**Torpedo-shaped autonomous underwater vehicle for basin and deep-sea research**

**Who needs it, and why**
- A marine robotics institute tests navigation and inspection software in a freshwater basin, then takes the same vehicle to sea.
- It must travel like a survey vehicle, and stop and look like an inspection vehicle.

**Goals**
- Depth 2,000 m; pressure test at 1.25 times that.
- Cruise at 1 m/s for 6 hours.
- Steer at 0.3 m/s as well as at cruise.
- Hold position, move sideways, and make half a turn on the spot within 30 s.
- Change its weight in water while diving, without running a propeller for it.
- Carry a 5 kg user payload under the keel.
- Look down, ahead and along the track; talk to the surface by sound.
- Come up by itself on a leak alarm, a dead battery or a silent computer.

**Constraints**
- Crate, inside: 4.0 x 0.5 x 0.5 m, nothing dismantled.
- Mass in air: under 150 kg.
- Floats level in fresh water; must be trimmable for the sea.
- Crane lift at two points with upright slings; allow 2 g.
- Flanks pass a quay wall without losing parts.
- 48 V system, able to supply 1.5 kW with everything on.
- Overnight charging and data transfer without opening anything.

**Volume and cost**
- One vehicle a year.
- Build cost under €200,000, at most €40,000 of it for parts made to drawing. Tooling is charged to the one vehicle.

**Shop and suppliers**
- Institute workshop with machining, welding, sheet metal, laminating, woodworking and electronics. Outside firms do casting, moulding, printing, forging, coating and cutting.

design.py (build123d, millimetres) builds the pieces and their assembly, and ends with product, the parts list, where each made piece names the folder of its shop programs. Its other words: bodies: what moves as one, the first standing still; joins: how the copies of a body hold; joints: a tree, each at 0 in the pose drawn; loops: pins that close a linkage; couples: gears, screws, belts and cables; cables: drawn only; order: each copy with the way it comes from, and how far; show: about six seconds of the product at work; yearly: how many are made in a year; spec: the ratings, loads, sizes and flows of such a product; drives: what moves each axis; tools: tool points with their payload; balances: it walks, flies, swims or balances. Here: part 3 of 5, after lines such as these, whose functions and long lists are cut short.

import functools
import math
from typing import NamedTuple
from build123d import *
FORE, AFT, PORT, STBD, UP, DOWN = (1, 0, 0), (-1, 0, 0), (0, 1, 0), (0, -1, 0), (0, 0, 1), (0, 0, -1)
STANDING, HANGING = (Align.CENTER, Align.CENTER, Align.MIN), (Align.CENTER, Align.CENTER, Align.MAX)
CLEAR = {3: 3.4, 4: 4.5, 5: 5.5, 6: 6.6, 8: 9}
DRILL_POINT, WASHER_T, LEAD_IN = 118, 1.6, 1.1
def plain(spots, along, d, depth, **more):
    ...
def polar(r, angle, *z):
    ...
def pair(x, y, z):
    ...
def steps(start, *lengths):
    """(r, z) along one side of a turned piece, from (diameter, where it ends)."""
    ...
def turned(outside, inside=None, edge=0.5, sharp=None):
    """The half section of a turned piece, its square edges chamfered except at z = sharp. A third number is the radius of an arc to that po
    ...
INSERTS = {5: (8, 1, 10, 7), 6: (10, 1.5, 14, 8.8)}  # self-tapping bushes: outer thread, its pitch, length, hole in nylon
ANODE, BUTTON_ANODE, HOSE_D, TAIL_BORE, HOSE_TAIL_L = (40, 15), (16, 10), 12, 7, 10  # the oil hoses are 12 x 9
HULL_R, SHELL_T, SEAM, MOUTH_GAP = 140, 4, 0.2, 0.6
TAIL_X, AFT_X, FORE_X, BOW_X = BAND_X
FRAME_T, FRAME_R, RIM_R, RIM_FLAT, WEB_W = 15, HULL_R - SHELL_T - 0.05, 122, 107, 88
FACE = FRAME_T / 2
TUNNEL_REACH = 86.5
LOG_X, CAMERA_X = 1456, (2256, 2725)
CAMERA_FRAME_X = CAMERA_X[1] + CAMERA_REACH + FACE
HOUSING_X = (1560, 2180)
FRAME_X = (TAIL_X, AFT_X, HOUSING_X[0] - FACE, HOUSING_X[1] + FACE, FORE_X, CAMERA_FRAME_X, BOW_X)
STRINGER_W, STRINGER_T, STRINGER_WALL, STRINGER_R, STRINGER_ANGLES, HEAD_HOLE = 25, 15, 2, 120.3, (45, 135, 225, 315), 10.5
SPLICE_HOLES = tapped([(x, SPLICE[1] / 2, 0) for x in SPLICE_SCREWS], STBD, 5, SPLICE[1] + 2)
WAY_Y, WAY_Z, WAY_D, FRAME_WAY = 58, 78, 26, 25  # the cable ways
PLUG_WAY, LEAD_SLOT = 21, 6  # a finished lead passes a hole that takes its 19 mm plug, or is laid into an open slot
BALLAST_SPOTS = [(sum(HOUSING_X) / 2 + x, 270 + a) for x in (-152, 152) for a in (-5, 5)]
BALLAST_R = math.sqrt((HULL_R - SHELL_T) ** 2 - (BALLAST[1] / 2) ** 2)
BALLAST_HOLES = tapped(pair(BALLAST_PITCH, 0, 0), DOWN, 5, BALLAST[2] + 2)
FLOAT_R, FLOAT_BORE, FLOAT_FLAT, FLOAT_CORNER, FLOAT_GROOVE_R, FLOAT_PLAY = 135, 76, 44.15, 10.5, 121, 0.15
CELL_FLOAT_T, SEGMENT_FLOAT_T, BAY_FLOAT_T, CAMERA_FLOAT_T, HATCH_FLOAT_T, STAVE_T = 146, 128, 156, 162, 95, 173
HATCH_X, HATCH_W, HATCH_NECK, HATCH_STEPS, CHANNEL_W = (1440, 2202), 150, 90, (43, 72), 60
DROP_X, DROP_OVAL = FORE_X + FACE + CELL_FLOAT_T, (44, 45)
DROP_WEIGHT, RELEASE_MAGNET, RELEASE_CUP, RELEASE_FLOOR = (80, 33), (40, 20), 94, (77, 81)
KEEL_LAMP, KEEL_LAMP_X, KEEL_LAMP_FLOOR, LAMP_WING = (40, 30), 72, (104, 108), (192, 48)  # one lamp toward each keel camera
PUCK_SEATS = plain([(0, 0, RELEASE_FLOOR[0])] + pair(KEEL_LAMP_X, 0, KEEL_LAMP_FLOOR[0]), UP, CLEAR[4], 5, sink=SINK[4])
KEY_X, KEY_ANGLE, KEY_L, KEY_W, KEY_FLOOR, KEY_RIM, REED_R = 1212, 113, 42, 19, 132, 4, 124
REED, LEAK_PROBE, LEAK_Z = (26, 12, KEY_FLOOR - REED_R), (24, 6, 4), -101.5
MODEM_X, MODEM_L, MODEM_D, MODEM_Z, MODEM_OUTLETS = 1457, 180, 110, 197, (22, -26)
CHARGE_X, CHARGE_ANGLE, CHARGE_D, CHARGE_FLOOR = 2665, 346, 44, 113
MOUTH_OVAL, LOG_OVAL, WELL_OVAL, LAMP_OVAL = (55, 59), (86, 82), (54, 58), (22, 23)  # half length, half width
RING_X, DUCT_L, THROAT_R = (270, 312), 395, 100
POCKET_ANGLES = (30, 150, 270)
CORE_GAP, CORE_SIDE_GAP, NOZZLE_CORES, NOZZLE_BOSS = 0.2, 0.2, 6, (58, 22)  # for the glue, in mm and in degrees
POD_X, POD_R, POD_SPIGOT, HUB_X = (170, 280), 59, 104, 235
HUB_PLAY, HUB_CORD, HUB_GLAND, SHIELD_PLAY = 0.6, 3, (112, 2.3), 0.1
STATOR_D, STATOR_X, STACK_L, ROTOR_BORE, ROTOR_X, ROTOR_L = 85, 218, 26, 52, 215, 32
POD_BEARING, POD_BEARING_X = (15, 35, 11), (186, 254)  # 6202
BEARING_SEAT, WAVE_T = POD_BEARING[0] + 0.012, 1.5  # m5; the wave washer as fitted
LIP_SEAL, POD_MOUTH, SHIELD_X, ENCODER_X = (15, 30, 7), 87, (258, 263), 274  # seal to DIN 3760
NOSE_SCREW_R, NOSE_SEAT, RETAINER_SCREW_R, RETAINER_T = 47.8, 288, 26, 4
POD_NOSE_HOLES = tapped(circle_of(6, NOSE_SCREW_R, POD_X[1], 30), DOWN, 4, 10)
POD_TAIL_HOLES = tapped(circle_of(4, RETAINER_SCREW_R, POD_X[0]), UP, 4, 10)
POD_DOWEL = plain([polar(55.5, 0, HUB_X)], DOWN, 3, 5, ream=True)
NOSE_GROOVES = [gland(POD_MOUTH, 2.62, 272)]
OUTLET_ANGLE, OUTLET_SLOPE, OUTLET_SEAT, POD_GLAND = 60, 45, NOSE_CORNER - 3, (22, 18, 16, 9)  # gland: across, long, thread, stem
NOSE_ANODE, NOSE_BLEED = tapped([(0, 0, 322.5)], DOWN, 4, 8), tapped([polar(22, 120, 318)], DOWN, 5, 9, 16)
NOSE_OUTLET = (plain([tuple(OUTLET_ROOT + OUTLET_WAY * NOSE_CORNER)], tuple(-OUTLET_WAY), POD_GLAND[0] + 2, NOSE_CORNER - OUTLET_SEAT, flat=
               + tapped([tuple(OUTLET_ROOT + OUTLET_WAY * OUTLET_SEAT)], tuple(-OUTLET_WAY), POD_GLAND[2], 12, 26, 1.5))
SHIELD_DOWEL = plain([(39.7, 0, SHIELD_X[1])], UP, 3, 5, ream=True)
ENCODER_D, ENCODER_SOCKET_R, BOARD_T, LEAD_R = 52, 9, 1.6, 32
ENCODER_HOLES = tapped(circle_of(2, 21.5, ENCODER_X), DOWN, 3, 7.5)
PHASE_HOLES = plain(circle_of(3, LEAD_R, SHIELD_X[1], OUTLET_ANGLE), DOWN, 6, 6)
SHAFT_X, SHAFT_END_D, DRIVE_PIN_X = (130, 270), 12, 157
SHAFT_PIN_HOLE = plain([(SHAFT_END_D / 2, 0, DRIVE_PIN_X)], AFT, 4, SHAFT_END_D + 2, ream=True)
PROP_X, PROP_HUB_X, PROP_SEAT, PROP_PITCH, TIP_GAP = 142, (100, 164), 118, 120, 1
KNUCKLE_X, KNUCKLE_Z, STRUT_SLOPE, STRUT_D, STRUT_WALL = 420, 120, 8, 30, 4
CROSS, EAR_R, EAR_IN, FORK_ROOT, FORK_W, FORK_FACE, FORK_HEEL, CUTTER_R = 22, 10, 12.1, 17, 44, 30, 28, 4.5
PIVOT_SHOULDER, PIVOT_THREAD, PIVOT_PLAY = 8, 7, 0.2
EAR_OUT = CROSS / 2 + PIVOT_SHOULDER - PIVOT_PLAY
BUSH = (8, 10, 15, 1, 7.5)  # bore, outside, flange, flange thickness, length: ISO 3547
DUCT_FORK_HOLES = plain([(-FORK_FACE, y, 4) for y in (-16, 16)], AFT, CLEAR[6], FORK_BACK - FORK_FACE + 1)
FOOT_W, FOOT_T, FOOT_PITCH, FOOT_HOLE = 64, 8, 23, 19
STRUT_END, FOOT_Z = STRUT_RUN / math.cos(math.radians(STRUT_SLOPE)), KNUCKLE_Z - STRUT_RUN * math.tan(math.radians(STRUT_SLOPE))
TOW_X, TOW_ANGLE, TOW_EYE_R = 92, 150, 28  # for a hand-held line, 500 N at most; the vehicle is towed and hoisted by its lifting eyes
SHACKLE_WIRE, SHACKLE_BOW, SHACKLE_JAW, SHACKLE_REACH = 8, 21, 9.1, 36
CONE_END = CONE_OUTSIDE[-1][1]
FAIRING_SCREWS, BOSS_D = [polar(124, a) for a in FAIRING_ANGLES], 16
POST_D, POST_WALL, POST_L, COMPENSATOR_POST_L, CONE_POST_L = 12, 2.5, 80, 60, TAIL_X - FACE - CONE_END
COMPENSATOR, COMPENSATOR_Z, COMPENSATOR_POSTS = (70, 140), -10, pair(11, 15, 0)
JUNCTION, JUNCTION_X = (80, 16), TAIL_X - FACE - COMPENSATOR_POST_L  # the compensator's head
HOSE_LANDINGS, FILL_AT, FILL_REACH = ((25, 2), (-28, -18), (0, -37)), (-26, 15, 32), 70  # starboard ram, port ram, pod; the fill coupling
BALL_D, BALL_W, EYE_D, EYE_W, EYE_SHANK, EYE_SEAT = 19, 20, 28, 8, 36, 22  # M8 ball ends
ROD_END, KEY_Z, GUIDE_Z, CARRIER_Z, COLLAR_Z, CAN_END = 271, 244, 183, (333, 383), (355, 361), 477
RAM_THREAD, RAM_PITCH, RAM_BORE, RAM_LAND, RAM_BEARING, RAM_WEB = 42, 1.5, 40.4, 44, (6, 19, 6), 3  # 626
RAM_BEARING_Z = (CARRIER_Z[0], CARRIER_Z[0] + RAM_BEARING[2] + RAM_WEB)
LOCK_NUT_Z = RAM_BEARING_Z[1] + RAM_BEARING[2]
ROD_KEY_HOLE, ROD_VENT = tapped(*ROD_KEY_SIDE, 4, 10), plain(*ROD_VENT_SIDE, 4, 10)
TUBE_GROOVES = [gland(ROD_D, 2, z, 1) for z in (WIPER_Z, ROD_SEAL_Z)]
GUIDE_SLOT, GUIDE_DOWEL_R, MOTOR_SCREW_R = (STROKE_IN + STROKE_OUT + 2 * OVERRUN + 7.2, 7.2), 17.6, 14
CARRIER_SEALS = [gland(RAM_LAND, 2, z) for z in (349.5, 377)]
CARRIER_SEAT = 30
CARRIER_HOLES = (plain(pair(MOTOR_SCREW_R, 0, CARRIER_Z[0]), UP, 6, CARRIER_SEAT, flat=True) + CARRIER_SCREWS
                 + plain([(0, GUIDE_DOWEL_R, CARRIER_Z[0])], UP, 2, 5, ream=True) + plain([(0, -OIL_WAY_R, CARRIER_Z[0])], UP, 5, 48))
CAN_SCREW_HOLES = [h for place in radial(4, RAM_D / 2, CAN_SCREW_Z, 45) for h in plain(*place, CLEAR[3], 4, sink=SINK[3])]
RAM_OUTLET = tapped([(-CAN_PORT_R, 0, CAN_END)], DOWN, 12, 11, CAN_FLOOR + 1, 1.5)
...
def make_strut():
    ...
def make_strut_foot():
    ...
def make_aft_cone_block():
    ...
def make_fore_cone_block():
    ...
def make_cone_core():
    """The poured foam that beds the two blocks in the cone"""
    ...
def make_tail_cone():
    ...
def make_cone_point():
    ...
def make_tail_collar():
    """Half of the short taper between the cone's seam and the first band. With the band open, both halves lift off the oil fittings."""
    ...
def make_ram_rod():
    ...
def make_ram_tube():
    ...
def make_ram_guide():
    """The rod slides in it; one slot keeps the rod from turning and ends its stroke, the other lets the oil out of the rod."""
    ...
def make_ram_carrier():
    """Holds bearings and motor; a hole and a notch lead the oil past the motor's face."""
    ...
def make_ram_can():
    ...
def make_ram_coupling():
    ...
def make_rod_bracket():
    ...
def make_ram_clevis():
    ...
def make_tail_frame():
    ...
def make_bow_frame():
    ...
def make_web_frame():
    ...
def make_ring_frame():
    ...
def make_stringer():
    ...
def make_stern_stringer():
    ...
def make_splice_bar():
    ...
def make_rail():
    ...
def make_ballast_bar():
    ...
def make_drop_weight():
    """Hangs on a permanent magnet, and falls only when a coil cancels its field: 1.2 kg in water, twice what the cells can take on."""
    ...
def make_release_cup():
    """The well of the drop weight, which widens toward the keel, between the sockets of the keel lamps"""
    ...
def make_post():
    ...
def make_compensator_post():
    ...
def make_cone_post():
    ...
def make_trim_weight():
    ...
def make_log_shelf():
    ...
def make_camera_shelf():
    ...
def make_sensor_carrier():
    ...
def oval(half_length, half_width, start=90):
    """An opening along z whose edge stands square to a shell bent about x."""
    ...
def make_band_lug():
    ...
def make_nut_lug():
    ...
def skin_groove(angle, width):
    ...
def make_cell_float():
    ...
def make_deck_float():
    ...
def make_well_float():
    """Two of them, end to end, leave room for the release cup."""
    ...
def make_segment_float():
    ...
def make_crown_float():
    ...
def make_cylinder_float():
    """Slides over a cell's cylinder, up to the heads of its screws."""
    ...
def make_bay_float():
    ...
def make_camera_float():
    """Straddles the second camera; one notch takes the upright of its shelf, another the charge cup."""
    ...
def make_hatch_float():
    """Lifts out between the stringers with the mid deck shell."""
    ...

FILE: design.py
def stave(*cut_outs):
    """Lies in the waist of the pressure tube, between two stringers."""
    with BuildPart() as part:
        with BuildSketch():
            Circle(FLOAT_R)
            Circle(HOUSING_WAIST[0] / 2 + 0.05, mode=Mode.SUBTRACT)
            with Locations(Rot(0, 0, STRINGER_ANGLES[0]) * Pos(STRINGER_W / 2 + 0.5, STRINGER_W / 2 + 0.5)):
                Rectangle(FLOAT_R, FLOAT_R, align=Align.MIN, mode=Mode.INTERSECT)
            for cut_out in cut_outs:
                add(cut_out, mode=Mode.SUBTRACT)
        extrude(amount=STAVE_T, dir=UP)
    return part.part


def make_side_float():
    return stave()


def make_channel_float():
    """Its channel takes the cables on deck, and the ballast bars at the keel."""
    return stave(skin_groove(90, CHANNEL_W))


# ================================================================ tunnels
def make_tunnel_housing():
    across, high = TUNNEL_FEET
    with BuildPart() as part:
        Cylinder(TUNNEL_OD / 2, 2 * TUNNEL_HALF)
        chamfer(part.edges().filter_by(GeomType.CIRCLE), 0.8)
        for side in (1, -1):
            with Locations((-TUNNEL_REACH / 2, 0, side * (across - 9))):
                Box(TUNNEL_REACH, TUNNEL_D, 4)
            with Locations((TUNNEL_RIB / 2 - TUNNEL_REACH, 0, side * (across - 9))):
                Box(TUNNEL_RIB, 2 * high + 16, 4)
            with Locations((TUNNEL_FOOT_T / 2 - TUNNEL_REACH, 0, side * (across - 1))):
                Box(TUNNEL_FOOT_T, 2 * high + 16, 20)
            drill(plain([(-TUNNEL_REACH, y, side * across) for y in (-high, high)], FORE, CLEAR[6], TUNNEL_FOOT_T + 1))
        with BuildSketch(Plane.YZ):
            with Locations((0, THRUSTER_LEAD)):
                Circle(LEAD_BOSS[0] / 2)
        extrude(amount=LEAD_BOSS[1])
        Hole(TUNNEL_D / 2)
        with Locations((0, 0, SPIDER_Z[0])):
            Cylinder(THRUSTER_D / 2, SPIDER_Z[1] - SPIDER_Z[0], align=STANDING)
        fillet(part.edges(Select.LAST).sort_by(Axis.Z)[0], 4)
        with BuildSketch(*[Plane((0, 0, sum(SPIDER_Z) / 2 + 1.5), x_dir=UP, z_dir=polar(1, a, 0)) for a in (30, 150, 270)]):
            SlotOverall(8, 5)
        extrude(amount=TUNNEL_D / 2 + 1)
        drill(plain(pair(THRUSTER_SCREW_R, 0, SPIDER_Z[0]), UP, CLEAR[3], 13) + plain([(LEAD_BOSS[1], 0, THRUSTER_LEAD)], AFT, PLUG_WAY, 10, flat=True))
    return part.part


def make_tunnel_mouth():
    """The flare of a tunnel, let flush into the shells as a piece of its own"""
    plug = oval(MOUTH_OVAL[0] - MOUTH_GAP, MOUTH_OVAL[1] - MOUTH_GAP, TUNNEL_HALF - MOUTH_LAP)
    with BuildPart() as part:
        Cylinder(HULL_R, 2 * TUNNEL_D, rotation=(0, 90, 0))
        Cylinder(TUNNEL_D / 2, 2 * HULL_R, align=STANDING, mode=Mode.SUBTRACT)
        fillet([e for e in part.edges(Select.LAST) if e.bounding_box().min.Z > TUNNEL_HALF], MOUTH_FLARE)
        add(plug, mode=Mode.INTERSECT)
        Cylinder(TUNNEL_OD / 2 + 0.15, TUNNEL_HALF, align=STANDING, mode=Mode.SUBTRACT)
    return part.part


def make_tunnel_propeller():
    one = blade(TUNNEL_BLADE, TUNNEL_PITCH, TUNNEL_HUB_L / 2 - 2)
    with BuildPart() as part:
        Cylinder(THRUSTER_D / 2, TUNNEL_HUB_L, align=STANDING)
        fillet(part.edges().sort_by(Axis.Z)[-1], 4)
        with PolarLocations(0, 5, 36):
            add(one)
        Cylinder(TUNNEL_D / 2 - TIP_GAP, 3 * TUNNEL_HUB_L, mode=Mode.INTERSECT)
        drill(plain(pair(THRUSTER_SCREW_R, 0, 0), UP, CLEAR[3], TUNNEL_HUB_L + 1))
    return part.part


# ================================================================ buoyancy cells and main housing
def make_cell_can():
    with BuildPart() as part:
        revolve(outline(CELL_CAN_SECTION), Axis.Z)
        waist(*CAN_WAIST, CELL_D)
        drill(CELL_FOOT_HOLES + CELL_ANODE + CELL_PORTS + CELL_RIM_HOLES)
    return part.part


def make_cell_head():
    with BuildPart() as part:
        revolve(outline(CELL_HEAD_SECTION), Axis.Z)
        groove(CELL_HEAD_GROOVES, CELL_D)
        drill(CELL_HEAD_HOLES + GALLERIES + REGULATOR_HOLES)
    return part.part


def make_cell_cylinder():
    with BuildPart() as part:
        revolve(outline(CYLINDER_SECTION), Axis.Z)
        drill(CYLINDER_HOLES)
    return part.part


def make_cell_piston():
    with BuildPart() as part:
        revolve(outline(PISTON_SECTION), Axis.Z)
        groove(PISTON_GROOVES, PISTON_D)
        drill(PISTON_PORT + PISTON_VENTS)
    return part.part


def make_pressure_tube():
    with BuildPart() as part:
        revolve(outline(HOUSING_SECTION), Axis.Z)
        waist(*HOUSING_WAIST, HOUSING_D)
        drill(HOUSING_HOLES)
    return part.part


def make_end_cap():
    with BuildPart() as part:
        revolve(outline(CAP_SECTION), Axis.Z)
        groove(CAP_GROOVES, HOUSING_D)
        drill(CAP_PORTS + CAP_SCREWS + CAP_JACK_WAYS + CAP_JACKS + CAP_ANODE + CAP_TRAY_HOLES + CAP_UNIT_HOLES)
    return part.part


def channel(start, end, drop, plane):
    """The section of the tray, folded down at both ends."""
    t, top = TRAY_T, TRAY_Z
    return outline([(end, top - drop), (end, top - 2 * t), (end - 2 * t, top, 2 * t), (start + 2 * t, top), (start, top - 2 * t, 2 * t), (start, top - drop),
                    (start + t, top - drop), (start + t, top - 2 * t), (start + 2 * t, top - t, -t), (end - 2 * t, top - t), (end - t, top - 2 * t, -t), (end - t, top - drop)], plane)


def make_tray():
    with BuildPart() as part:
        extrude(channel(0, TRAY_L, TAB_DROP, Plane.XZ), TAB_W / 2, both=True)
        split(bisect_by=Plane.YZ.offset(TRAY_L / 2))
        extrude(channel(-TRAY_W / 2, TRAY_W / 2, TRAY_LIP, Plane.YZ.offset(TRAY_L / 2)), TRAY_L / 2 - TAB_L, both=True)
        drill(UNIT_HOLES + STANDOFF_HOLES + BATTERY_HOLES + TAB_HOLES + HANGER_HOLES)
    return part.part


def make_tray_bracket():
    """An angle on the aft cap, whose wings take the tray beside its lips."""
    t, r, top = HANGER_T, HANGER_BEND + HANGER_T, TRAY_Z - TRAY_T
    side = [(HANGER_L, top), (r, top), (0, top - r, r), (0, -HANGER_DROP), (t, -HANGER_DROP), (t, top - r), (r, top - t, -HANGER_BEND), (HANGER_L, top - t)]
    with BuildPart() as part:
        extrude(outline(side), HANGER_W[0] / 2, both=True)
        with Locations((TAB_L, 0, top)):
            Box(HANGER_L - TAB_L, HANGER_W[1], t, align=(Align.MIN, Align.CENTER, Align.MAX))
        drill(HANGER_HOLES + HANGER_SEATS)
    return part.part


def make_tray_foot():
    """Slides in the tube and carries the tray's free end."""
    with BuildSketch() as window:
        Circle(HOUSING_BORE / 2 - 12)
        with Locations((0, TAB_SCREW[1] + 14)):
            Rectangle(TAB_W, HOUSING_BORE, align=(Align.CENTER, Align.MAX), mode=Mode.SUBTRACT)
        fillet(window.vertices(), 4)
    with BuildPart() as part:
        with BuildSketch():
            Circle(HOUSING_BORE / 2 - 0.8)
            add(window.sketch, mode=Mode.SUBTRACT)
        extrude(amount=TRAY_FOOT_T)
        drill(TRAY_FOOT_HOLES)
    return part.part


def bare_board(size, feet):
    with BuildPart() as part:
        with BuildSketch():
            Rectangle(*size)
            with Locations(*feet):
                Circle(1.6, mode=Mode.SUBTRACT)
        extrude(amount=BOARD_T)
    return part.part


def make_power_board():
    return bare_board(BOARD, BOARD_FEET)


def make_branch_board():
    return bare_board(BRANCH_BOARD, BRANCH_FEET)


# ================================================================ standard parts
CAP_HEAD = {3: (5.5, 2.5), 4: (7, 3), 5: (8.5, 4), 6: (10, 5), 8: (13, 6)}  # across, key
BUTTON_HEAD = {5: (9.5, 2.75, 3), 8: (14, 4.4, 5)}  # across, high, key
NUT_FLATS = {5: 8, 6: 10, 8: 13, 10: 16, 12: 18}


def hexagon(flats, z):
    with BuildSketch(Plane.XY.offset(z)) as sketch:
        RegularPolygon(flats / 2, 6, major_radius=False)
    return sketch.sketch


def screw(head, size, length, key, socket):
    top = head[-1][1]
    with BuildPart() as part:
        revolve(outline([(0, -length), (0.4 * size, -length), (size / 2, 0.1 * size - length), *head, (0, top)]), Axis.Z)
        extrude(hexagon(key, top), -socket, mode=Mode.SUBTRACT)
    return part.part


@functools.cache
def cap_screw(size, length):
    across, key = CAP_HEAD[size]
    return screw([(size / 2, 0), (across / 2, 0), (across / 2, 0.9 * size), (0.45 * across, size)], size, length, key, 0.55 * size)


@functools.cache
def sunk_screw(size, length):
    return screw([(size / 2, -0.62 * size), (1.12 * size, 0)], size, length, {3: 2, 4: 2.5, 6: 4}[size], 0.44 * size)


@functools.cache
def button_screw(size, length):
    across, high, key = BUTTON_HEAD[size]
    return screw([(size / 2, 0), (across / 2, 0), (across / 2, 0.15 * high), (0.62 * key, high, 0.55 * across)], size, length, key, 0.6 * high)


@functools.cache
def nut(size, high):
    flats = NUT_FLATS[size]
    with BuildPart() as part:
        extrude(hexagon(flats, 0), high)
        revolve(outline([(size / 2, 0), (flats / 2, 0), (0.6 * flats, 0.08 * flats), (0.6 * flats, high - 0.08 * flats), (flats / 2, high), (size / 2, high)]), Axis.Z, mode=Mode.INTERSECT)
    return part.part


@functools.cache
def lock_nut(size):
    high, top, flats = {5: 4.7, 6: 5.2, 8: 6.8}[size], {5: 6.2, 6: 7, 8: 9.2}[size], NUT_FLATS[size]
    with BuildPart() as part:
        add(nut(size, high))
        revolve(outline([(size / 2, high), (0.47 * flats, high), (0.4 * flats, top), (size / 2, top)]), Axis.Z)
    return part.part


@functools.cache
def sleeve(bore, d, start, end):
    """Washers, inserts, standoffs, magnets and the inner rings of bearings."""
    with BuildPart() as part:
        revolve(outline([(bore / 2, start), (d / 2, start), (d / 2, end), (bore / 2, end)]), Axis.Z)
    return part.part


def insert(size):
    d, _, length, _ = INSERTS[size]
    return sleeve(size, d, -length, 0)


def make_core_screw():
    with BuildPart() as part:
        revolve(outline([(0, -12), (0.1, -12), (1.5, -8.4), (1.5, -1.5), (3, 0), (0, 0)]), Axis.Z)
        for size in ((3.2, 0.6), (0.6, 3.2)):
            Box(*size, 1, align=HANGING, mode=Mode.SUBTRACT)
    return part.part


@functools.cache
def dowel(d, length):
    with BuildPart() as part:
        Cylinder(d / 2, length, align=STANDING)
        chamfer(part.edges().filter_by(GeomType.CIRCLE), d / 10)
    return part.part


@functools.cache
def o_ring(bore, cord):
    with BuildPart() as part:
        Torus((bore + cord) / 2, cord / 2)
    return part.part


def seated_ring(groove_at, cord):
    """An O-ring as it lies stretched on the floor of its groove."""
    floor, start, end = groove_at
    return Pos(0, 0, (start + end) / 2) * o_ring(floor, cord)


def inner_ring(bore, d, width):
    return sleeve(bore, bore + 0.32 * (d - bore), 0, width)


@functools.cache
def outer_ring(bore, d, width):
    race, shield = d - 0.32 * (d - bore), bore + 0.32 * (d - bore) + 0.1
    with BuildPart() as part:
        revolve(outline(steps(0, (d, width)) + steps(0, (race, 0.3), (shield, width - 0.3), (race, width))[::-1]), Axis.Z)
    return part.part


# ================================================================ bought units
def make_pivot_screw():
    r = BUSH[0] / 2 - 0.02
    return screw([(3, -PIVOT_SHOULDER), (r, -PIVOT_SHOULDER), (r, 0), (6.5, 0), (6.5, 2.5), (6, 3)], 6, PIVOT_SHOULDER + PIVOT_THREAD, 4, 2.5)


@functools.cache
def set_screw(size, length):
    return screw([(size / 2, 0)], size, length, size / 2, size / 2)


def make_pivot_bush():
    with BuildPart() as part:
        revolve(outline(steps(-BUSH[3], (BUSH[2], 0), (BUSH[1], BUSH[4] - BUSH[3])) + steps(-BUSH[3], (BUSH[0], BUSH[4] - BUSH[3]))[::-1]), Axis.Z)
    return part.part


def grommet(bore, hole, panel):
    with BuildPart() as part:
        revolve(outline(steps(-1, (hole + 1.6, 0), (hole, panel), (hole + 1.6, panel + 1)) + steps(-1, (bore, panel + 1))[::-1]), Axis.Z)
    return part.part


def make_tunnel_grommet():
    """Slit along one side, it closes round the motor's lead and fills the hole that the lead's plug has passed."""
    deep = LEAD_BOSS[1] - TUNNEL_D / 2
    with BuildPart() as part:
        revolve(outline(turned(steps(-deep, (PLUG_WAY + 0.4, 0), (PLUG_WAY + 4, 1.5)), steps(-deep, (5, 1.5)))), Axis.Z)
    return part.part


def make_guide_ring():
    floor, start, end = PISTON_GROOVES[1]
    with BuildPart() as part:
        add(sleeve(floor, PISTON_D - 0.06, start + 0.05, end - 0.05))
        Box(PISTON_D, 3, PISTON_L, align=(Align.MIN, Align.CENTER, Align.MIN), mode=Mode.SUBTRACT)
    return part.part


def make_stator():
    with BuildPart() as part:
        revolve(outline(steps(-7, (81, 0), (STATOR_D - 0.05, STACK_L), (81, STACK_L + 7)) + steps(-7, (63, STACK_L + 7))[::-1]), Axis.Z)
    return part.part


def make_lip_seal():
    shaft, d, width = LIP_SEAL
    with BuildPart() as part:
        revolve(outline([(d / 2, 0), (d / 2, width), (d / 2 - 1.5, width), (d / 2 - 1.5, 1.5), (shaft / 2 + 2.5, 1.5), (shaft / 2 + 2, width - 1),
                         (shaft / 2 - 0.15, width - 2), (shaft / 2 + 1, 0)]), Axis.Z)
    return part.part


def make_rod_eye():
    with BuildPart() as part:
        Cylinder(EYE_D / 2, EYE_W, rotation=(90, 0, 0))
        revolve(outline(turned(steps(0, (7.6, EYE_D / 2 + 1), (8, EYE_SHANK)))), Axis.Z)
        Sphere(BALL_D / 2 + 0.04, rotation=(90, 0, 0), mode=Mode.SUBTRACT)
    return part.part


def make_rod_ball():
    with BuildPart() as part:
        Sphere(BALL_D / 2)
        Cylinder(5.3, BALL_W)
        Hole(4.02)
    return part.part


def make_lead_screw():
    with BuildPart() as part:
        revolve(outline(turned(steps(200, (10, CARRIER_Z[0]), (RAM_BEARING[0], COUPLING_Z[0] - 1)), edge=0.3)), Axis.Z)
        with Locations((0, 0, COUPLING_Z[0] - 1)):
            Box(SQUARE, SQUARE, SQUARE_END - COUPLING_Z[0], align=STANDING)
    return part.part


def make_lead_nut():
    with BuildPart() as part:
        Cylinder(10, 15, align=HANGING)
        extrude(hexagon(24, 0), 3)
        Hole(5.04)
    return part.part


def make_gearmotor():
    with BuildPart() as part:
        revolve(outline(turned(steps(-2, (21.95, 0), (GEARMOTOR[0], GEARMOTOR[1])), steps(-2, (6.06, 12), (0, GEARMOTOR[1])), 0.3)), Axis.Z)
        drill(GEARMOTOR_HOLES)
    return part.part


def make_gearmotor_shaft():
    with BuildPart() as part:
        revolve(outline(turned(steps(-16, (5.98, 11.9)), edge=0.3)), Axis.Z)
        with Locations((3.5, 0, -10)):
            Box(2, 6, 12, mode=Mode.SUBTRACT)
    return part.part


def make_thruster_stator():
    with BuildPart() as part:
        revolve(outline(turned(steps(0, (THRUSTER_D, 10), (28, THRUSTER_L - 9.1)))), Axis.Z)
        drill(THRUSTER_BASE_HOLES)
    return part.part


def make_thruster_rotor():
    with BuildPart() as part:
        revolve(outline(turned(steps(10.5, (THRUSTER_D, THRUSTER_L)), steps(10.5, (28.1, THRUSTER_L - 9), (0, THRUSTER_L)))), Axis.Z)
        drill(THRUSTER_BELL_HOLES)
    return part.part


@functools.cache
def stemmed(d, length, stem, stem_length, bore=0):
    """A round unit with spanner flats that screws in by its stem: pumps, valves, lamps, probes and penetrators."""
    with BuildPart() as part:
        revolve(outline(turned(steps(-stem_length, (stem, 0), (0.84 * d, 6), (d, length)), edge=0.8)), Axis.Z)
        extrude(hexagon(0.85 * d, 0), 5)
        if bore:
            Hole(bore / 2)
    return part.part


def make_hose_tail():
    """Driven by a key in its bore; drawn with the hose's clamp."""
    with BuildPart() as part:
        revolve(outline(turned(steps(-8, (RAM_OUTLET[0].tap, 0), (16, 2), (HOSE_D + 2, HOSE_TAIL_L)))), Axis.Z)
        extrude(hexagon(TAIL_BORE, 0), HOSE_TAIL_L, both=True, mode=Mode.SUBTRACT)
    return part.part


@functools.cache
def cartridge(d, length):
    """A pump or valve with one port in its sealed nose and one in its neck."""
    with BuildPart() as part:
        add(stemmed(d, length, NIPPLE, NIPPLE_L))
        revolve(outline(turned(steps(-CARTRIDGE_NOSE[1], (CARTRIDGE_NOSE[0] - 0.05, -CARTRIDGE_NECK[1]), (CARTRIDGE_NECK[0], 0)))), Axis.Z)
        drill(plain([(0, 0, -CARTRIDGE_NOSE[1])], UP, 4, 4) + plain([(CARTRIDGE_NECK[0] / 2, 0, HEAD_FACES[0] - GALLERY_Z)], AFT, 4, CARTRIDGE_NECK[0]))
    return part.part


def make_reservoir():
    folds = [(TANK[0] / 2 - 3 * (k % 2), 18 + k * (TANK[1] - 18) / 18) for k in range(19)]
    with BuildPart() as part:
        revolve(outline([(0, -NIPPLE_L), *steps(-NIPPLE_L, (NIPPLE, 0)), (TANK[0] / 2, 0), *folds, (0, TANK[1])]), Axis.Z)
        drill(plain([(0, 0, -NIPPLE_L)], UP, 6, 2 * NIPPLE_L))
    return part.part


def make_connector():
    """A bulkhead socket with its keyed plug and locking sleeve."""
    with BuildPart() as part:
        revolve(outline(turned(steps(-PORT_STEM, (PORT_THREAD, 0), (15.5, 14), (19, 42)) + [(7.5, 42), (5.5, PLUG_L)])), Axis.Z)
        extrude(hexagon(19, 0), 8)
    return part.part


def make_power_connector():
    d, length = POWER_PLUG
    with BuildPart() as part:
        revolve(outline(turned(steps(-PORT_STEM, (POWER_THREAD, 0), (25, 12), (d, 50)) + [(13, 50), (8, length)])), Axis.Z)
        extrude(hexagon(28, 0), 8)
    return part.part


def dock_half(nose):
    """One half of the blind-mate connector: the plug's chamfered nose finds the socket, which floats 1 mm on its flange."""
    across, high = DOCK
    with BuildPart() as part:
        Box(DOCK_FLANGE[0], high, DOCK_FLANGE[1], align=STANDING)
        Box(across, high, DOCK_T, align=STANDING)
        drill(plain(pair(TAB_SCREW[0], 0, 0), UP, CLEAR[5], DOCK_FLANGE[1] + 1))
        with Locations((0, 0, DOCK_T)):
            if nose:
                Box(across - 4.2, high - 4.2, DOCK_NOSE, align=STANDING)
                chamfer(part.edges().group_by(Axis.Z)[-1], 2)
            else:
                Box(across - 4, high - 4, DOCK_NOSE, align=HANGING, mode=Mode.SUBTRACT)
    return part.part

@functools.cache
def puck(d, high):
    """A potted magnet or lamp with one thread in its back."""
    with BuildPart() as part:
        Cylinder(d / 2, high, align=STANDING)
        drill(PUCK_THREAD)
    return part.part


@functools.cache
def tray_unit(length, width, height):
    """A cased electronic unit, its keyed sockets in a strip on top."""
    with BuildPart() as part:
        with BuildSketch():
            RectangleRounded(length, width, 2)
        extrude(amount=height - 5)
        Box(length - 8, width - 8, height, align=STANDING)
        drill(UNIT_FEET)
    return part.part


def make_hot_unit():
    with BuildPart() as part:
        with BuildSketch():
            RectangleRounded(*HOT_UNIT[:2], 3)
            with Locations(*pair(HOT_PITCH, 0, 0)):
                Circle(CLEAR[4] / 2, mode=Mode.SUBTRACT)
        extrude(amount=HOT_UNIT[2])
        with Locations((0, 16, HOT_UNIT[2])):
            Box(60, 14, 4, align=STANDING)
    return part.part


def make_gyro():
    with BuildPart() as part:
        Cylinder(GYRO[0] / 2, GYRO[1], align=STANDING)
        fillet(part.edges().sort_by(Axis.Z)[-1], 5)
        drill(UNIT_FEET)
    return part.part


def make_battery():
    with BuildPart() as part:
        Box(*BATTERY, align=HANGING)
        fillet(part.edges().filter_by(Axis.X).group_by(Axis.Z)[0], 9)
        drill(BATTERY_THREADS)
    return part.part


def block(size):
    with BuildPart() as part:
        Box(*size, align=STANDING)
    return part.part


def make_compensator():
    """Its head is the junction box; the fill coupling points to starboard, under the collar's seam."""
    with BuildPart() as part:
        revolve(outline(turned(steps(-COMPENSATOR[1], (COMPENSATOR[0] - 14, -85), (COMPENSATOR[0], -JUNCTION[1]), (JUNCTION[0], 0)), edge=2)), Axis.Z)
        with Locations(FILL_AT[:2]):
            Cylinder(5, FILL_AT[2] + 5, align=STANDING)
        with Locations(Plane(FILL_AT, z_dir=AFT)):
            Cylinder(4, FILL_REACH, align=STANDING)
            with Locations((0, 0, FILL_REACH)):
                Cylinder(7, 22, align=HANGING)
        drill(COMPENSATOR_THREADS + JUNCTION_PORTS)
    return part.part


def make_doppler_log():
    depth = SHELF_Z - BEAM_Z
    with BuildPart() as part:
        revolve(outline(turned(steps(0, (LOG_D, depth - 14)), edge=2)), Axis.Z)
        with Locations(*[Rot(0, 0, a) * Pos(BEAM_R, 0, depth) * Rot(0, BEAM_TILT, 0) for a in (45, 135, 225, 315)]):
            Cylinder(BEAM_D / 2, 42, align=HANGING)
        drill(INSTRUMENT_THREADS)
    return part.part


def make_camera():
    with BuildPart() as part:
        revolve(outline([(0, 0), (CAMERA[0] / 2, 0), (CAMERA[0] / 2, CAMERA[1] - 8), (34, CAMERA[1] - 8), (0, CAMERA[1], 77)]), Axis.Z)
        drill(INSTRUMENT_THREADS)
    return part.part


def make_modem():
    with BuildPart() as part:
        revolve(outline(turned(steps(0, (MODEM_D, 122), (MODEM_D - 8, MODEM_L)), edge=3)), Axis.Z)
        with Locations((0, MODEM_OUTLETS[1], MODEM_L)):
            Cone(10, 4, 14, align=STANDING)
        with Locations((0, MODEM_OUTLETS[1] + 2, 0)):
            Cylinder(5, 22, align=HANGING)
        with Locations((0, MODEM_OUTLETS[1] + 2, -14)):
            Cylinder(9, 8, align=HANGING)
        with Locations((-20, MODEM_OUTLETS[1] + 20, 0)):
            Cylinder(3.5, 18, align=HANGING)
        with Locations((0, 0, 130)), PolarLocations(MODEM_D / 2 - 4, 12):
            Cylinder(2.5, 3, rotation=(0, 90, 0))
    return part.part


def make_flasher():
    with BuildPart() as part:
        revolve(outline([(0, -16), (5, -16), (5, 0), (27, 0), (14, 31, 24), (14, 42), (11, 45, 3), (0, 45)]), Axis.Z)
    return part.part


def make_lifting_eye():
    """The ring of DIN 580 M8 on a long shank: 140 kg each, on upright slings from a spreader."""
    with BuildPart() as part:
        revolve(outline([(0, -25), (4, -25), (4, 0), (10, 0), (10, 3), (6, 7), (0, 7)]), Axis.Z)
        with Locations((0, 0, 18.5)):
            Torus(14, 4, rotation=(90, 0, 0))
    return part.part


def make_tow_bolt():
    """DIN 444 M8 x 55"""
    with BuildPart() as part:
        revolve(outline(turned(steps(-55, (8, 0)))), Axis.Z)
        Cylinder(9, 9, rotation=(90, 0, 0))
        Cylinder(SHACKLE_WIRE / 2 + 0.05, 9, rotation=(90, 0, 0), mode=Mode.SUBTRACT)
    return part.part


def make_shackle():
    wire, jaw, centre = SHACKLE_WIRE, SHACKLE_JAW, Vector(SHACKLE_REACH, 0)
    with BuildPart() as part:
        with BuildLine() as path:
            Spline((0, -jaw), centre + polar(SHACKLE_BOW, -115), tangents=[(1, 0), polar(1, -25)])
            CenterArc(centre, SHACKLE_BOW, -115, 230)
            Spline(centre + polar(SHACKLE_BOW, 115), (0, jaw), tangents=[polar(1, 205), (-1, 0)])
        with BuildSketch(Plane((0, -jaw, 0), z_dir=FORE)):
            Circle(wire / 2)
        sweep(path=path.wire())
        with Locations((0, jaw), (0, -jaw)):
            Cylinder(wire, wire + 1, rotation=(90, 0, 0))
        Cylinder(wire / 2, 4 * jaw, rotation=(90, 0, 0), mode=Mode.SUBTRACT)
    return part.part


def make_shackle_pin():
    end = SHACKLE_JAW + (SHACKLE_WIRE + 1) / 2
    with BuildPart() as part:
        revolve(outline(turned(steps(-end, (SHACKLE_WIRE, SHACKLE_WIRE + 1 - end), (SHACKLE_WIRE - 0.1, end), (13, end + 3)))), Axis.Z)
        with BuildSketch(Plane.XZ):
            with Locations((0, end + 7)):
                Circle(6)
                Circle(1.5, mode=Mode.SUBTRACT)
        extrude(amount=2, both=True)
    return part.part


# ================================================================ assembly
if __name__ == "__main__":
    PITCH_PIVOTS, YAW_PIVOTS = [STRUT * Rot(a, 0, 0) for a in (-90, 90)], [KNUCKLE, KNUCKLE * FLIP]
    PIVOTS = PITCH_PIVOTS + YAW_PIVOTS
    SHELVES = [frame_at * Plane((0, 0, FACE), x_dir=UP, z_dir=PORT).location for frame_at in WEB_FRAMES]
    INSTRUMENTS = [around(x, 270, -SHELF_Z) for x in (LOG_X, *CAMERA_X)]
    BOW_CAMERA = CARRIER * Pos(0, 0, CARRIER_T)
    BOW_SENSORS = [BOW_CAMERA * Pos(polar(BOW_SENSOR_R, a, 0)) for a in (0, 180, 90, 270)]
    UNITS = [TRAY * Pos(u, v, TRAY_Z) for u, v in UNIT_SPOTS]
    POWER_PORTS = [names[POWER_PORT] for names in PORT_NAMES]
    PLUG_PORTS = [name for names in PORT_NAMES for name in names if name not in (*POWER_PORTS, "depth", "vacuum", "relief")]
    KEY, CHARGE = around(KEY_X, KEY_ANGLE, 0), around(CHARGE_X, CHARGE_ANGLE, 0)
    OIL_HEAD = station(JUNCTION_X) * Pos(0, COMPENSATOR_Z, 0)
    THRUSTERS = [tunnel * Pos(0, 0, SPIDER_Z[1]) for tunnel in TUNNELS]
    GEARMOTORS = [ram * Pos(0, 0, CARRIER_Z[1]) for ram in RAMS]
    CELL_FLOAT_X = (AFT_X - FACE - CELL_FLOAT_T, AFT_X - FACE - 2 * CELL_FLOAT_T, FORE_X + FACE, DROP_X)
    SEGMENT_FLOAT_X = (CELL_FLOAT_X[1] - SEGMENT_FLOAT_T, CAMERA_FRAME_X + FACE + BAY_FLOAT_T)
    STAVE_X = [sum(HOUSING_X) / 2 + (k - 1.5) * STAVE_T for k in range(3)]
    KEEL_SPOTS = [frame_at * Pos(0, KEEL_SPOT, FACE) for frame_at in END_FRAMES]
    # Every housing has a zinc anode of its own on a bare thread. Its mating faces are left bare, save those of caps and tube, which set screws bond.
    # Stainless fittings are set in barrier paste
    ANODES = [cell * seat(CELL_ANODE[0]) for cell in CELLS] + [cap * seat(CAP_ANODE[0]) for cap in CAPS] + KEEL_SPOTS[:1]
    BUTTON_ANODES = [ram * seat(RAM_ANODE[0]) for ram in RAMS] + [DUCT * seat(NOSE_ANODE[0])]
    BLEEDS = [ram * seat(RAM_BLEED[0]) for ram in RAMS] + [DUCT * seat(NOSE_BLEED[0])]
    collar, bracket, clevis, bush, pivot, eye, ball = make_tail_collar(), make_rod_bracket(), make_ram_clevis(), make_pivot_bush(), make_pivot_screw(), make_rod_eye(), make_rod_ball()
    rod, tube, guide, carrier, ram_can, coupling = make_ram_rod(), make_ram_tube(), make_ram_guide(), make_ram_carrier(), make_ram_can(), make_ram_coupling()
    web_frame, ring_frame, stringer, rail, post = make_web_frame(), make_ring_frame(), make_stringer(), make_rail(), make_post()
    band_lug, nut_lug, nozzle_core, cone_post, hose_tail = make_band_lug(), make_nut_lug(), make_nozzle_core(), make_cone_post(), make_hose_tail()
    housing, mouth, tunnel_propeller, end_cap, connector = make_tunnel_housing(), make_tunnel_mouth(), make_tunnel_propeller(), make_end_cap(), make_connector()
    cell_can, cell_head, stern_stringer, splice_bar, ballast_bar, core_screw = make_cell_can(), make_cell_head(), make_stern_stringer(), make_splice_bar(), make_ballast_bar(), make_core_screw()
    cell_float, deck_float, well_float, segment_float = make_cell_float(), make_deck_float(), make_well_float(), make_segment_float()
    hatch_float, side_float, channel_float = make_hatch_float(), make_side_float(), make_channel_float()
    washer = sleeve(6.4, 12, 0, WASHER_T)

    assembly = Compound(children=[
        DUCT * make_duct_nozzle(),  # Duct nozzle-1
        *[DUCT * Rot(0, 0, a + turn) * nozzle_core for turn in (360 / NOZZLE_CORES, 0) for a in POCKET_ANGLES],  # Nozzle core
        *[DUCT * Pos(*p, RING_X[0]) * insert(6) for p in DUCT_SCREWS],  # Duct insert
        *[DUCT * Pos(*p, 0) * make_fork_sleeve() for p in DUCT_SCREWS[:2]],  # Fork sleeve
        *[DUCT * Pos(*p, 0) * make_bracket_sleeve() for p in DUCT_SCREWS[2:]],  # Bracket sleeve
        DUCT * make_vane_ring(),  # Vane ring-1
        DUCT * make_duct_inlet(),  # Duct inlet-1
        *[DUCT * Rot(0, 0, a) * make_ring_core() for a in POCKET_ANGLES],  # Ring core
        *[DUCT * seat(h) * core_screw for a in POCKET_ANGLES for h in core_screw_holes(a, 3, 12)],  # Core screw
        *[DUCT * Rot(0, 0, a) * make_inlet_core() for a in POCKET_ANGLES],  # Inlet core
        KNUCKLE * make_duct_fork(),  # Duct fork-1
        *[KNUCKLE * seat(h) * cap_screw(6, 130) for h in DUCT_FORK_HOLES],  # Fork screw
        *[place * bracket for place in BALLS],  # Rod bracket
        *[place * seat(h) * cap_screw(6, 70) for place in BALLS for h in BRACKET_HOLES],  # Bracket screw
        DUCT * make_pod(),  # Pod-1
        DUCT * seat(POD_DOWEL[0], -4) * dowel(3, 8),  # Pod dowel-1
        DUCT * Pos(0, 0, STATOR_X) * make_stator(),  # Stern stator-1
        DUCT * Pos(0, 0, ROTOR_X) * sleeve(ROTOR_BORE, 62, 0, ROTOR_L),  # Stern rotor-1
        DUCT * make_propeller_shaft(),  # Propeller shaft-1
        *[DUCT * Pos(0, 0, x) * outer_ring(*POD_BEARING) for x in POD_BEARING_X],  # Pod bearing outer
        *[DUCT * Pos(0, 0, x) * inner_ring(*POD_BEARING) for x in POD_BEARING_X],  # Pod bearing inner
        DUCT * Pos(0, 0, POD_BEARING_X[0]) * sleeve(28.6, 34.6, -WAVE_T - 0.2, 0),  # Wave washer-1
        DUCT * Pos(0, 0, SHAFT_X[1] - 2) * sleeve(0, 6, 0, 3),  # Encoder magnet-1
        DUCT * make_end_shield(),  # End shield-1
        *[DUCT * seat(h, SHIELD_X[0] - SHIELD_X[1]) * grommet(4, 6, SHIELD_X[1] - SHIELD_X[0]) for h in PHASE_HOLES],  # Grommet
        DUCT * seat(SHIELD_DOWEL[0], -4) * dowel(3, 8),  # Shield dowel-1
        DUCT * Pos(0, 0, POD_X[1] - HUB_GLAND[1] / 2) * o_ring(POD_SPIGOT, HUB_CORD),  # Hub O-ring-1
        DUCT * Pos(0, 0, ENCODER_X) * make_encoder_board(),  # Encoder board-1
        *[DUCT * seat(h, BOARD_T) * cap_screw(3, 8) for h in ENCODER_HOLES],  # Encoder screw
        DUCT * make_pod_nose(),  # Pod nose-1
        DUCT * Pos(0, 0, sum(NOSE_GROOVES[0][1:]) / 2) * o_ring(82.2, 2.62),  # Nose O-ring-1
        *[DUCT * seat(h, NOSE_SEAT - POD_X[1]) * cap_screw(4, 16) for h in POD_NOSE_HOLES],  # Nose screw
        DUCT * seat(NOSE_OUTLET[1]) * stemmed(*POD_GLAND, HOSE_D),  # Pod penetrator-1
        DUCT * Pos(0, 0, POD_X[0]) * make_lip_seal(),  # Lip seal-1
        DUCT * Pos(0, 0, POD_X[0] - RETAINER_T) * make_seal_retainer(),  # Seal retainer-1
        *[DUCT * seat(h, RETAINER_T) * sunk_screw(4, 12) for h in POD_TAIL_HOLES],  # Retainer screw
        DUCT * seat(SHAFT_PIN_HOLE[0], -18) * dowel(4, 24),  # Drive pin-1
        DUCT * make_propeller(),  # Propeller-1
        DUCT * Pos(0, 0, PROP_SEAT - WASHER_T) * washer,  # Propeller washer-1
        DUCT * Pos(0, 0, PROP_SEAT - WASHER_T) * FLIP * cap_screw(6, 25),  # Propeller screw-1

        KNUCKLE * make_cross_block(),  # Cross block-1
        *[place * Pos(0, 0, EAR_IN) * bush for place in PIVOTS],  # Pivot bush
        *[place * Pos(0, 0, EAR_OUT + PIVOT_PLAY) * pivot for place in PIVOTS],  # Pivot screw
        STRUT * make_strut_fork(),  # Strut fork-1
        STRUT * make_strut(),  # Strut-1
        END_FRAMES[0] * Pos(0, FOOT_Z, -FACE - FOOT_T) * make_strut_foot(),  # Strut foot-1
        END_FRAMES[0] * Pos(0, FOOT_Z, -FACE - FOOT_T) * grommet(HOSE_D + 3, FOOT_HOLE, FOOT_T),  # Hose grommet-1
        *[END_FRAMES[0] * seat(h) * cap_screw(6, 25) for h in STRUT_SEATS],  # Strut screw
        TOW_BOLT * make_tow_bolt(),  # Tow bolt-1
        TOW_BOLT * Pos(0, 0, STRUT_D / 2 - TOW_EYE_R) * nut(8, 4),  # Tow nut-1
        TOW_BOLT * Pos(0, 0, -STRUT_D / 2 - TOW_EYE_R) * FLIP * lock_nut(8),  # Tow lock nut-1
        SHACKLE * make_shackle(),  # Shackle-1
        SHACKLE * Rot(90, 0, 0) * make_shackle_pin(),  # Shackle pin-1
        DUCT * make_tail_cone(),  # Tail cone-1
        DUCT * make_cone_core(),  # Cone core-1
        DUCT * make_aft_cone_block(),  # Aft cone block-1
        DUCT * make_fore_cone_block(),  # Fore cone block-1
        DUCT * make_cone_point(),  # Cone point-1
        *[DUCT * Pos(*p, CONE_END) * insert(5) for p in FAIRING_SCREWS],  # Cone insert
        *[DUCT * Pos(*p, CONE_END) * cone_post for p in FAIRING_SCREWS],  # Cone post
        *[DUCT * Rot(0, 0, a) * collar for a in (0, 180)],  # Tail collar
        *[END_FRAMES[0] * seat(h) * cap_screw(5, 70) for h in FAIRING_HOLES],  # Cone screw
        OIL_HEAD * make_compensator(),  # Compensator-1
        *[OIL_HEAD * seat(h) * hose_tail for h in JUNCTION_PORTS],  # Hose tail
        *[station(JUNCTION_X) * Pos(p) * make_compensator_post() for p in COMPENSATOR_POSTS],  # Compensator post
        *[END_FRAMES[0] * seat(h) * cap_screw(6, 90) for h in COMPENSATOR_SEATS],  # Compensator screw

        *[ram * tube for ram in RAMS],  # Ram tube
        *[ram * Pos(0, 0, sum(g[1:]) / 2) * o_ring(29.5, 2) for ram in RAMS for g in TUBE_GROOVES],  # Rod seal
        *[ram * guide for ram in RAMS],  # Ram guide
        *[place * rod for place in RODS],  # Ram rod
        *[place * seat(ROD_KEY_HOLE[0]) * cap_screw(4, 8) for place in RODS],  # Rod key
        *[ram * Pos(0, 0, ROD_END) * make_lead_nut() for ram in RAMS],  # Lead nut
        *[ram * make_lead_screw() for ram in RAMS],  # Lead screw
        *[ram * carrier for ram in RAMS],  # Ram carrier
        *[ram * Pos(0, GUIDE_DOWEL_R, CARRIER_Z[0] - 4) * dowel(2, 8) for ram in RAMS],  # Guide dowel
        *[ram * Pos(0, 0, sum(g[1:]) / 2) * o_ring(40.5, 2) for ram in RAMS for g in CARRIER_SEALS],  # Carrier O-ring
        *[ram * Pos(0, 0, z) * outer_ring(*RAM_BEARING) for ram in RAMS for z in RAM_BEARING_Z],  # Ram bearing outer
        *[ram * Pos(0, 0, z) * inner_ring(*RAM_BEARING) for ram in RAMS for z in RAM_BEARING_Z],  # Ram bearing inner
        *[ram * Pos(0, 0, LOCK_NUT_Z) * lock_nut(6) for ram in RAMS],  # Bearing nut
        *[ram * coupling for ram in RAMS],  # Ram coupling
        *[ram * seat(COUPLING_SCREW[0], -0.5) * set_screw(4, 5) for ram in RAMS],  # Coupling screw
        *[place * make_gearmotor() for place in GEARMOTORS],  # Ram gearmotor
        *[place * make_gearmotor_shaft() for place in GEARMOTORS],  # Gearmotor shaft
        *[ram * seat(h, -CARRIER_SEAT) * cap_screw(3, 25) for ram in RAMS for h in CARRIER_HOLES[:2]],  # Gearmotor screw
        *[ram * ram_can for ram in RAMS],  # Ram can
        *[ram * seat(h) * sunk_screw(3, 8) for ram in RAMS for h in CAN_SCREW_HOLES],  # Can screw
        *[ram * seat(RAM_OUTLET[0]) * hose_tail for ram in RAMS],  # Ram penetrator
        *[place * button_screw(5, 8) for place in BLEEDS],  # Bleed screw
        *[place * sleeve(CLEAR[4], BUTTON_ANODE[0], 0, BUTTON_ANODE[1]) for place in BUTTON_ANODES],  # Button anode
        *[place * Pos(0, 0, BUTTON_ANODE[1]) * cap_screw(4, 16) for place in BUTTON_ANODES],  # Button anode screw
        *[ram * end * eye for ram in RAMS for end in RAM_ENDS],  # Rod eye
        *[ram * end * Pos(0, 0, EYE_SEAT - 4) * nut(8, 4) for ram in RAMS for end in RAM_ENDS],  # Eye nut
        *[place * ball for aft, fore in zip(BALLS, ANCHORS) for place in (aft, fore * Rot(90, 0, 0))],  # Rod ball
        *[place * seat(BRACKET_PIN[0], BALL_W) * button_screw(8, 30) for place in BALLS],  # Ball pin
        *[place * clevis for place in ANCHORS],  # Ram clevis
        *[place * seat(CLEVIS_PIN[0]) * button_screw(8, 40) for place in ANCHORS],  # Clevis pin
        *[END_FRAMES[0] * seat(h) * cap_screw(6, 25) for h in CLEVIS_SEATS],  # Clevis screw

        END_FRAMES[0] * make_tail_frame(),  # Tail frame-1
        END_FRAMES[1] * make_bow_frame(),  # Bow frame-1
        *[place * Pos(p) * grommet(PLUG_WAY, FRAME_WAY, FRAME_T) for place in END_FRAMES for p in pair(WAY_Y, -WAY_Z, -FACE)],  # Frame grommet
        *[place * web_frame for place in WEB_FRAMES],  # Web frame
        *[cap * Pos(0, 0, -FACE) * ring_frame for cap in CAPS],  # Ring frame
        *[around(0, a, STRINGER_R) * stringer for a in STRINGER_ANGLES],  # Stringer
        *[around(0, a, STRINGER_R) * stern_stringer for a in STRINGER_ANGLES],  # Stern stringer
        *[around(x, a, STRINGER_R + STRINGER_WALL) * cap_screw(6, 12) for x in FRAME_X for a in STRINGER_ANGLES],  # Stringer screw
        *[place * splice_bar for place in SPLICES],  # Splice bar
        *[place * seat(h, STRINGER_WALL) * cap_screw(5, 20) for h in SPLICE_HOLES for place in SPLICES],  # Splice screw
        *[place * sleeve(CLEAR[6], ANODE[0], 0, ANODE[1]) for place in ANODES],  # Anode
        *[place * Pos(0, 0, ANODE[1]) * cap_screw(6, 25) for place in ANODES],  # Anode screw
        KEEL_SPOTS[1] * make_trim_weight(),  # Trim weight-1
        KEEL_SPOTS[1] * Pos(0, 0, TRIM_T) * sunk_screw(6, 30),  # Trim screw-1
        *[around(x, a, BALLAST_R) * ballast_bar for x, a in BALLAST_SPOTS],  # Ballast bar
        *[around(x + h.at[0], a, HULL_R) * button_screw(5, 12) for x, a in BALLAST_SPOTS for h in BALLAST_HOLES],  # Ballast screw
        DROP * make_release_cup(),  # Release cup-1
        DROP * Pos(0, 0, RELEASE_FLOOR[1]) * puck(*RELEASE_MAGNET),  # Release magnet-1
        DROP * seat(PUCK_SEATS[0]) * sunk_screw(4, 12),  # Magnet screw-1
        DROP * Pos(0, 0, RELEASE_FLOOR[1] + RELEASE_MAGNET[1]) * make_drop_weight(),  # Drop weight-1
        *[DROP * Pos(p) * puck(*KEEL_LAMP) for p in pair(KEEL_LAMP_X, 0, KEEL_LAMP_FLOOR[1])],  # Keel lamp
        *[DROP * seat(h) * sunk_screw(4, 12) for h in PUCK_SEATS[1:]],  # Lamp screw
        *[station(x) * Rot(0, 0, 180) * cell_float for x in CELL_FLOAT_X[:2]],  # Cell float
        *[station(x) * deck_float for x in CELL_FLOAT_X],  # Deck float
        *[station(DROP_X) * turn * well_float for turn in (Rot(180, 0, 0), Rot(0, 0, 180))],  # Well float
        *[station(x) * Rot(0, 0, 180) * segment_float for x in SEGMENT_FLOAT_X],  # Segment float
        *[station(x) * make_crown_float() for x in SEGMENT_FLOAT_X],  # Crown float
        *[cell * make_cylinder_float() for cell in CELLS],  # Cylinder float

        station(DROP_X + CELL_FLOAT_T) * make_camera_float(),  # Camera float-1
        station(CAMERA_FRAME_X + FACE) * make_bay_float(),  # Bay float-1
        *[station(x) * hatch_float for x in HATCH_X],  # Hatch float
        *[station(x) * Rot(0, 0, a - 90) * side_float for a in (0, 180) for x in STAVE_X],  # Side float
        *[station(x) * Rot(0, 0, a - 90) * channel_float for a in (90, 270) for x in STAVE_X],  # Channel float

        *[place * housing for place in TUNNELS],  # Tunnel housing
        *[place * Rot(a, 0, 0) * mouth for place in TUNNELS for a in (0, 180)],  # Tunnel mouth
        *[place * Plane((LEAD_BOSS[1], 0, THRUSTER_LEAD), z_dir=FORE).location * make_tunnel_grommet() for place in TUNNELS],  # Tunnel grommet
        *[place * seat(h, TUNNEL_FOOT_T) * washer for place in END_FRAMES for h in TUNNEL_SEATS],  # Tunnel washer
        *[place * seat(h, TUNNEL_FOOT_T + WASHER_T) * cap_screw(6, 20) for place in END_FRAMES for h in TUNNEL_SEATS],  # Tunnel screw
        *[place * make_thruster_stator() for place in THRUSTERS],  # Thruster stator
        *[place * make_thruster_rotor() for place in THRUSTERS],  # Thruster rotor
        *[place * seat(h, SPIDER_Z[1] - SPIDER_Z[0]) * cap_screw(3, 16) for place in THRUSTERS for h in THRUSTER_BASE_HOLES],  # Thruster screw
        *[place * Pos(0, 0, THRUSTER_L) * tunnel_propeller for place in THRUSTERS],  # Tunnel propeller
        *[place * seat(h, TUNNEL_HUB_L) * cap_screw(3, 25) for place in THRUSTERS for h in THRUSTER_BELL_HOLES],  # Hub screw

        *[cell * cell_can for cell in CELLS],  # Cell can
        *[cell * seat(h, FRAME_T) * cap_screw(6, 25) for cell in CELLS for h in CELL_FOOT_HOLES],  # Cell foot screw
        *[cell * seat(CELL_PORTS[0]) * connector for cell in CELLS],  # Cell connector
        *[cell * cell_head for cell in CELLS],  # Cell head
        *[cell * seated_ring(CELL_HEAD_GROOVES[0], 3.5) for cell in CELLS],  # Can O-ring
        *[cell * seated_ring(CELL_HEAD_GROOVES[1], 3.53) for cell in CELLS],  # Cylinder O-ring
        *[cell * Pos(PUMP_AT) * FLIP * cartridge(*PUMP) for cell in CELLS],  # Oil pump
        *[cell * Pos(TANK_AT) * FLIP * make_reservoir() for cell in CELLS],  # Oil reservoir
        *[cell * Pos(VALVE_AT) * FLIP * cartridge(*VALVE) for cell in CELLS],  # Oil valve
        *[cell * seat(h, -0.5) * set_screw(8, 8) for cell in CELLS for h in GALLERIES],  # Gallery plug
        *[cell * seat(REGULATOR_HOLES[1]) * sleeve(2, REGULATOR[0] + 0.03, 0, REGULATOR[1]) for cell in CELLS],  # Flow regulator
        *[cell * make_cell_cylinder() for cell in CELLS],  # Cell cylinder
        *[cell * Pos(0, 0, PISTON_Z) * make_cell_piston() for cell in CELLS],  # Cell piston
        *[cell * Pos(0, 0, PISTON_Z + PISTON_CROWN) * stemmed(*RELIEF, NIPPLE, PISTON_CROWN) for cell in CELLS],  # Oil relief valve
        *[cell * Pos(0, 0, PISTON_Z) * seated_ring(PISTON_GROOVES[0], 3.53) for cell in CELLS],  # Piston seal
        *[cell * Pos(0, 0, PISTON_Z) * make_guide_ring() for cell in CELLS],  # Guide ring
        *[cell * seat(h, CELL_HEAD_Z[1] - CELL_HEAD_Z[0] + CELL_FLANGE) * cap_screw(5, 30) for cell in CELLS for h in CELL_RIM_HOLES],  # Cell screw

        CAPS[0] * Pos(0, 0, CAP_FLANGE) * make_pressure_tube(),  # Pressure tube-1
        *[cap * end_cap for cap in CAPS],  # End cap
        *[cap * seated_ring(g, 3.53) for cap in CAPS for g in CAP_GROOVES],  # Cap O-ring
        *[cap * seat(h, FRAME_T) * cap_screw(5, 45) for cap in CAPS for h in CAP_SCREWS],  # Cap screw
        *[cap * seat(h) * set_screw(5, JACK_THREAD) for cap in CAPS for h in CAP_JACKS],  # Bonding screw
        *[port(name) * connector for name in PLUG_PORTS],  # Connector
        *[port(name) * make_power_connector() for name in POWER_PORTS],  # Power connector
        port("depth") * stemmed(20, 22, PORT_THREAD, PORT_STEM),  # Depth sensor-1
        *[place * stemmed(20, 16, PORT_THREAD, PORT_STEM) for place in [cell * seat(CELL_PORTS[1]) for cell in CELLS] + [port("vacuum")]],  # Vacuum port
        port("relief") * stemmed(20, 24, PORT_THREAD, PORT_STEM),  # Relief valve-1
        CAPS[0] * Pos(0, HOT_Z, CAP_T) * make_hot_unit(),  # Stern drive-1
        CAPS[1] * Pos(0, HOT_Z, CAP_T) * make_hot_unit(),  # Converter-1
        *[cap * seat(h, HOT_UNIT[2]) * cap_screw(4, 30) for cap in CAPS for h in CAP_UNIT_HOLES],  # Hot unit screw
        TRAY * make_tray(),  # Tray-1
        TRAY * make_tray_bracket(),  # Tray bracket-1
        *[TRAY * seat(h) * cap_screw(5, 20) for h in HANGER_HOLES],  # Tray bracket screw
        *[TRAY * seat(h, -TRAY_T - HANGER_T) * FLIP * lock_nut(5) for h in HANGER_HOLES],  # Tray bracket nut
        *[CAPS[0] * seat(h, HANGER_T) * cap_screw(5, 16) for h in CAP_TRAY_HOLES],  # Tray screw
        station(TRAY_X + TRAY_L) * make_tray_foot(),  # Tray foot-1
        station(TRAY_X + TRAY_L + TRAY_FOOT_T) * Pos(0, TAB_SCREW[1], 0) * dock_half(False),  # Tray socket-1
        CAPS[1] * Pos(0, TAB_SCREW[1], CAP_T) * dock_half(True),  # Tray plug-1
        *[CAPS[1] * seat(h, DOCK_FLANGE[1]) * cap_screw(5, 12) for h in CAP_TRAY_HOLES],  # Plug screw
        *[TRAY * seat(h, TRAY_FOOT_T + DOCK_FLANGE[1]) * cap_screw(5, 20) for h in TAB_HOLES],  # Tray foot screw
        *[TRAY * seat(h, -TRAY_T) * FLIP * lock_nut(5) for h in TAB_HOLES],  # Tray foot nut
        TRAY * Pos(BATTERY_U, 0, TRAY_Z - TRAY_T) * make_battery(),  # Battery-1
        *[TRAY * seat(h) * cap_screw(6, 12) for h in BATTERY_HOLES],  # Battery screw
        *[place * tray_unit(*DRIVE) for place in UNITS[:6]],  # Motor drive
        UNITS[6] * make_gyro(),  # Gyro-1
        UNITS[7] * tray_unit(*SMALL_UNIT),  # Contactor-1
        UNITS[8] * tray_unit(*SMALL_UNIT),  # Network hub-1
        *[place * tray_unit(*COMPUTER) for place in UNITS[9:]],  # Computer
        *[TRAY * seat(h) * sunk_screw(3, 8) for h in UNIT_HOLES],  # Unit screw
        *[TRAY * seat(h, -TRAY_T) * sleeve(3, 4.2, 0, TRAY_T + BOARD_LIFT) for h in STANDOFF_HOLES],  # Standoff
        TRAY * Pos(BOARD_U, 0, TRAY_Z + BOARD_LIFT) * make_power_board(),  # Power board-1
        TRAY * Pos(BRANCH_U, 0, TRAY_Z + BOARD_LIFT) * make_branch_board(),  # Branch board-1
        *[TRAY * seat(h, BOARD_LIFT + BOARD_T) * cap_screw(3, 8) for h in STANDOFF_HOLES],  # Board screw
        *[cap * Pos(0, LEAK_Z, CAP_L) * block(LEAK_PROBE) for cap in CAPS],  # Leak probe

        SHELVES[0] * make_log_shelf(),  # Log shelf-1
        *[place * make_camera_shelf() for place in SHELVES[1:]],  # Camera shelf
        *[place * seat(h, SHELF_T) * cap_screw(6, 16) for place in WEB_FRAMES for h in SHELF_SEATS],  # Shelf screw
        INSTRUMENTS[0] * make_doppler_log(),  # Doppler log-1
        *[place * make_camera() for place in INSTRUMENTS[1:] + [BOW_CAMERA]],  # Camera
        *[place * seat(h, SHELF_T) * cap_screw(5, 16) for place in INSTRUMENTS for h in INSTRUMENT_THREADS],  # Instrument screw
        *[BOW_CAMERA * seat(h, CARRIER_T) * cap_screw(5, 20) for h in INSTRUMENT_THREADS],  # Bow camera screw
        CARRIER * make_sensor_carrier(),  # Sensor carrier-1
        *[CARRIER * Pos(x, y, -POST_L) * post for x, y, _ in BOW_POSTS],  # Post
        *[CARRIER * Pos(x, y, CARRIER_T) * washer for x, y, _ in BOW_POSTS],  # Carrier washer
        *[CARRIER * Pos(x, y, CARRIER_T + WASHER_T) * cap_screw(6, 100) for x, y, _ in BOW_POSTS],  # Carrier screw
        *[place * stemmed(*LAMP, NIPPLE, 20) for place in BOW_SENSORS[:2]],  # Lamp
        BOW_SENSORS[2] * stemmed(*SOUNDER, NIPPLE, 20),  # Obstacle sonar-1
        BOW_SENSORS[3] * stemmed(*PROBE, NIPPLE, 20),  # Water probe-1
        *[place * Pos(0, 0, -CARRIER_T - 6) * nut(NIPPLE, 6) for place in BOW_SENSORS],  # Sensor nut
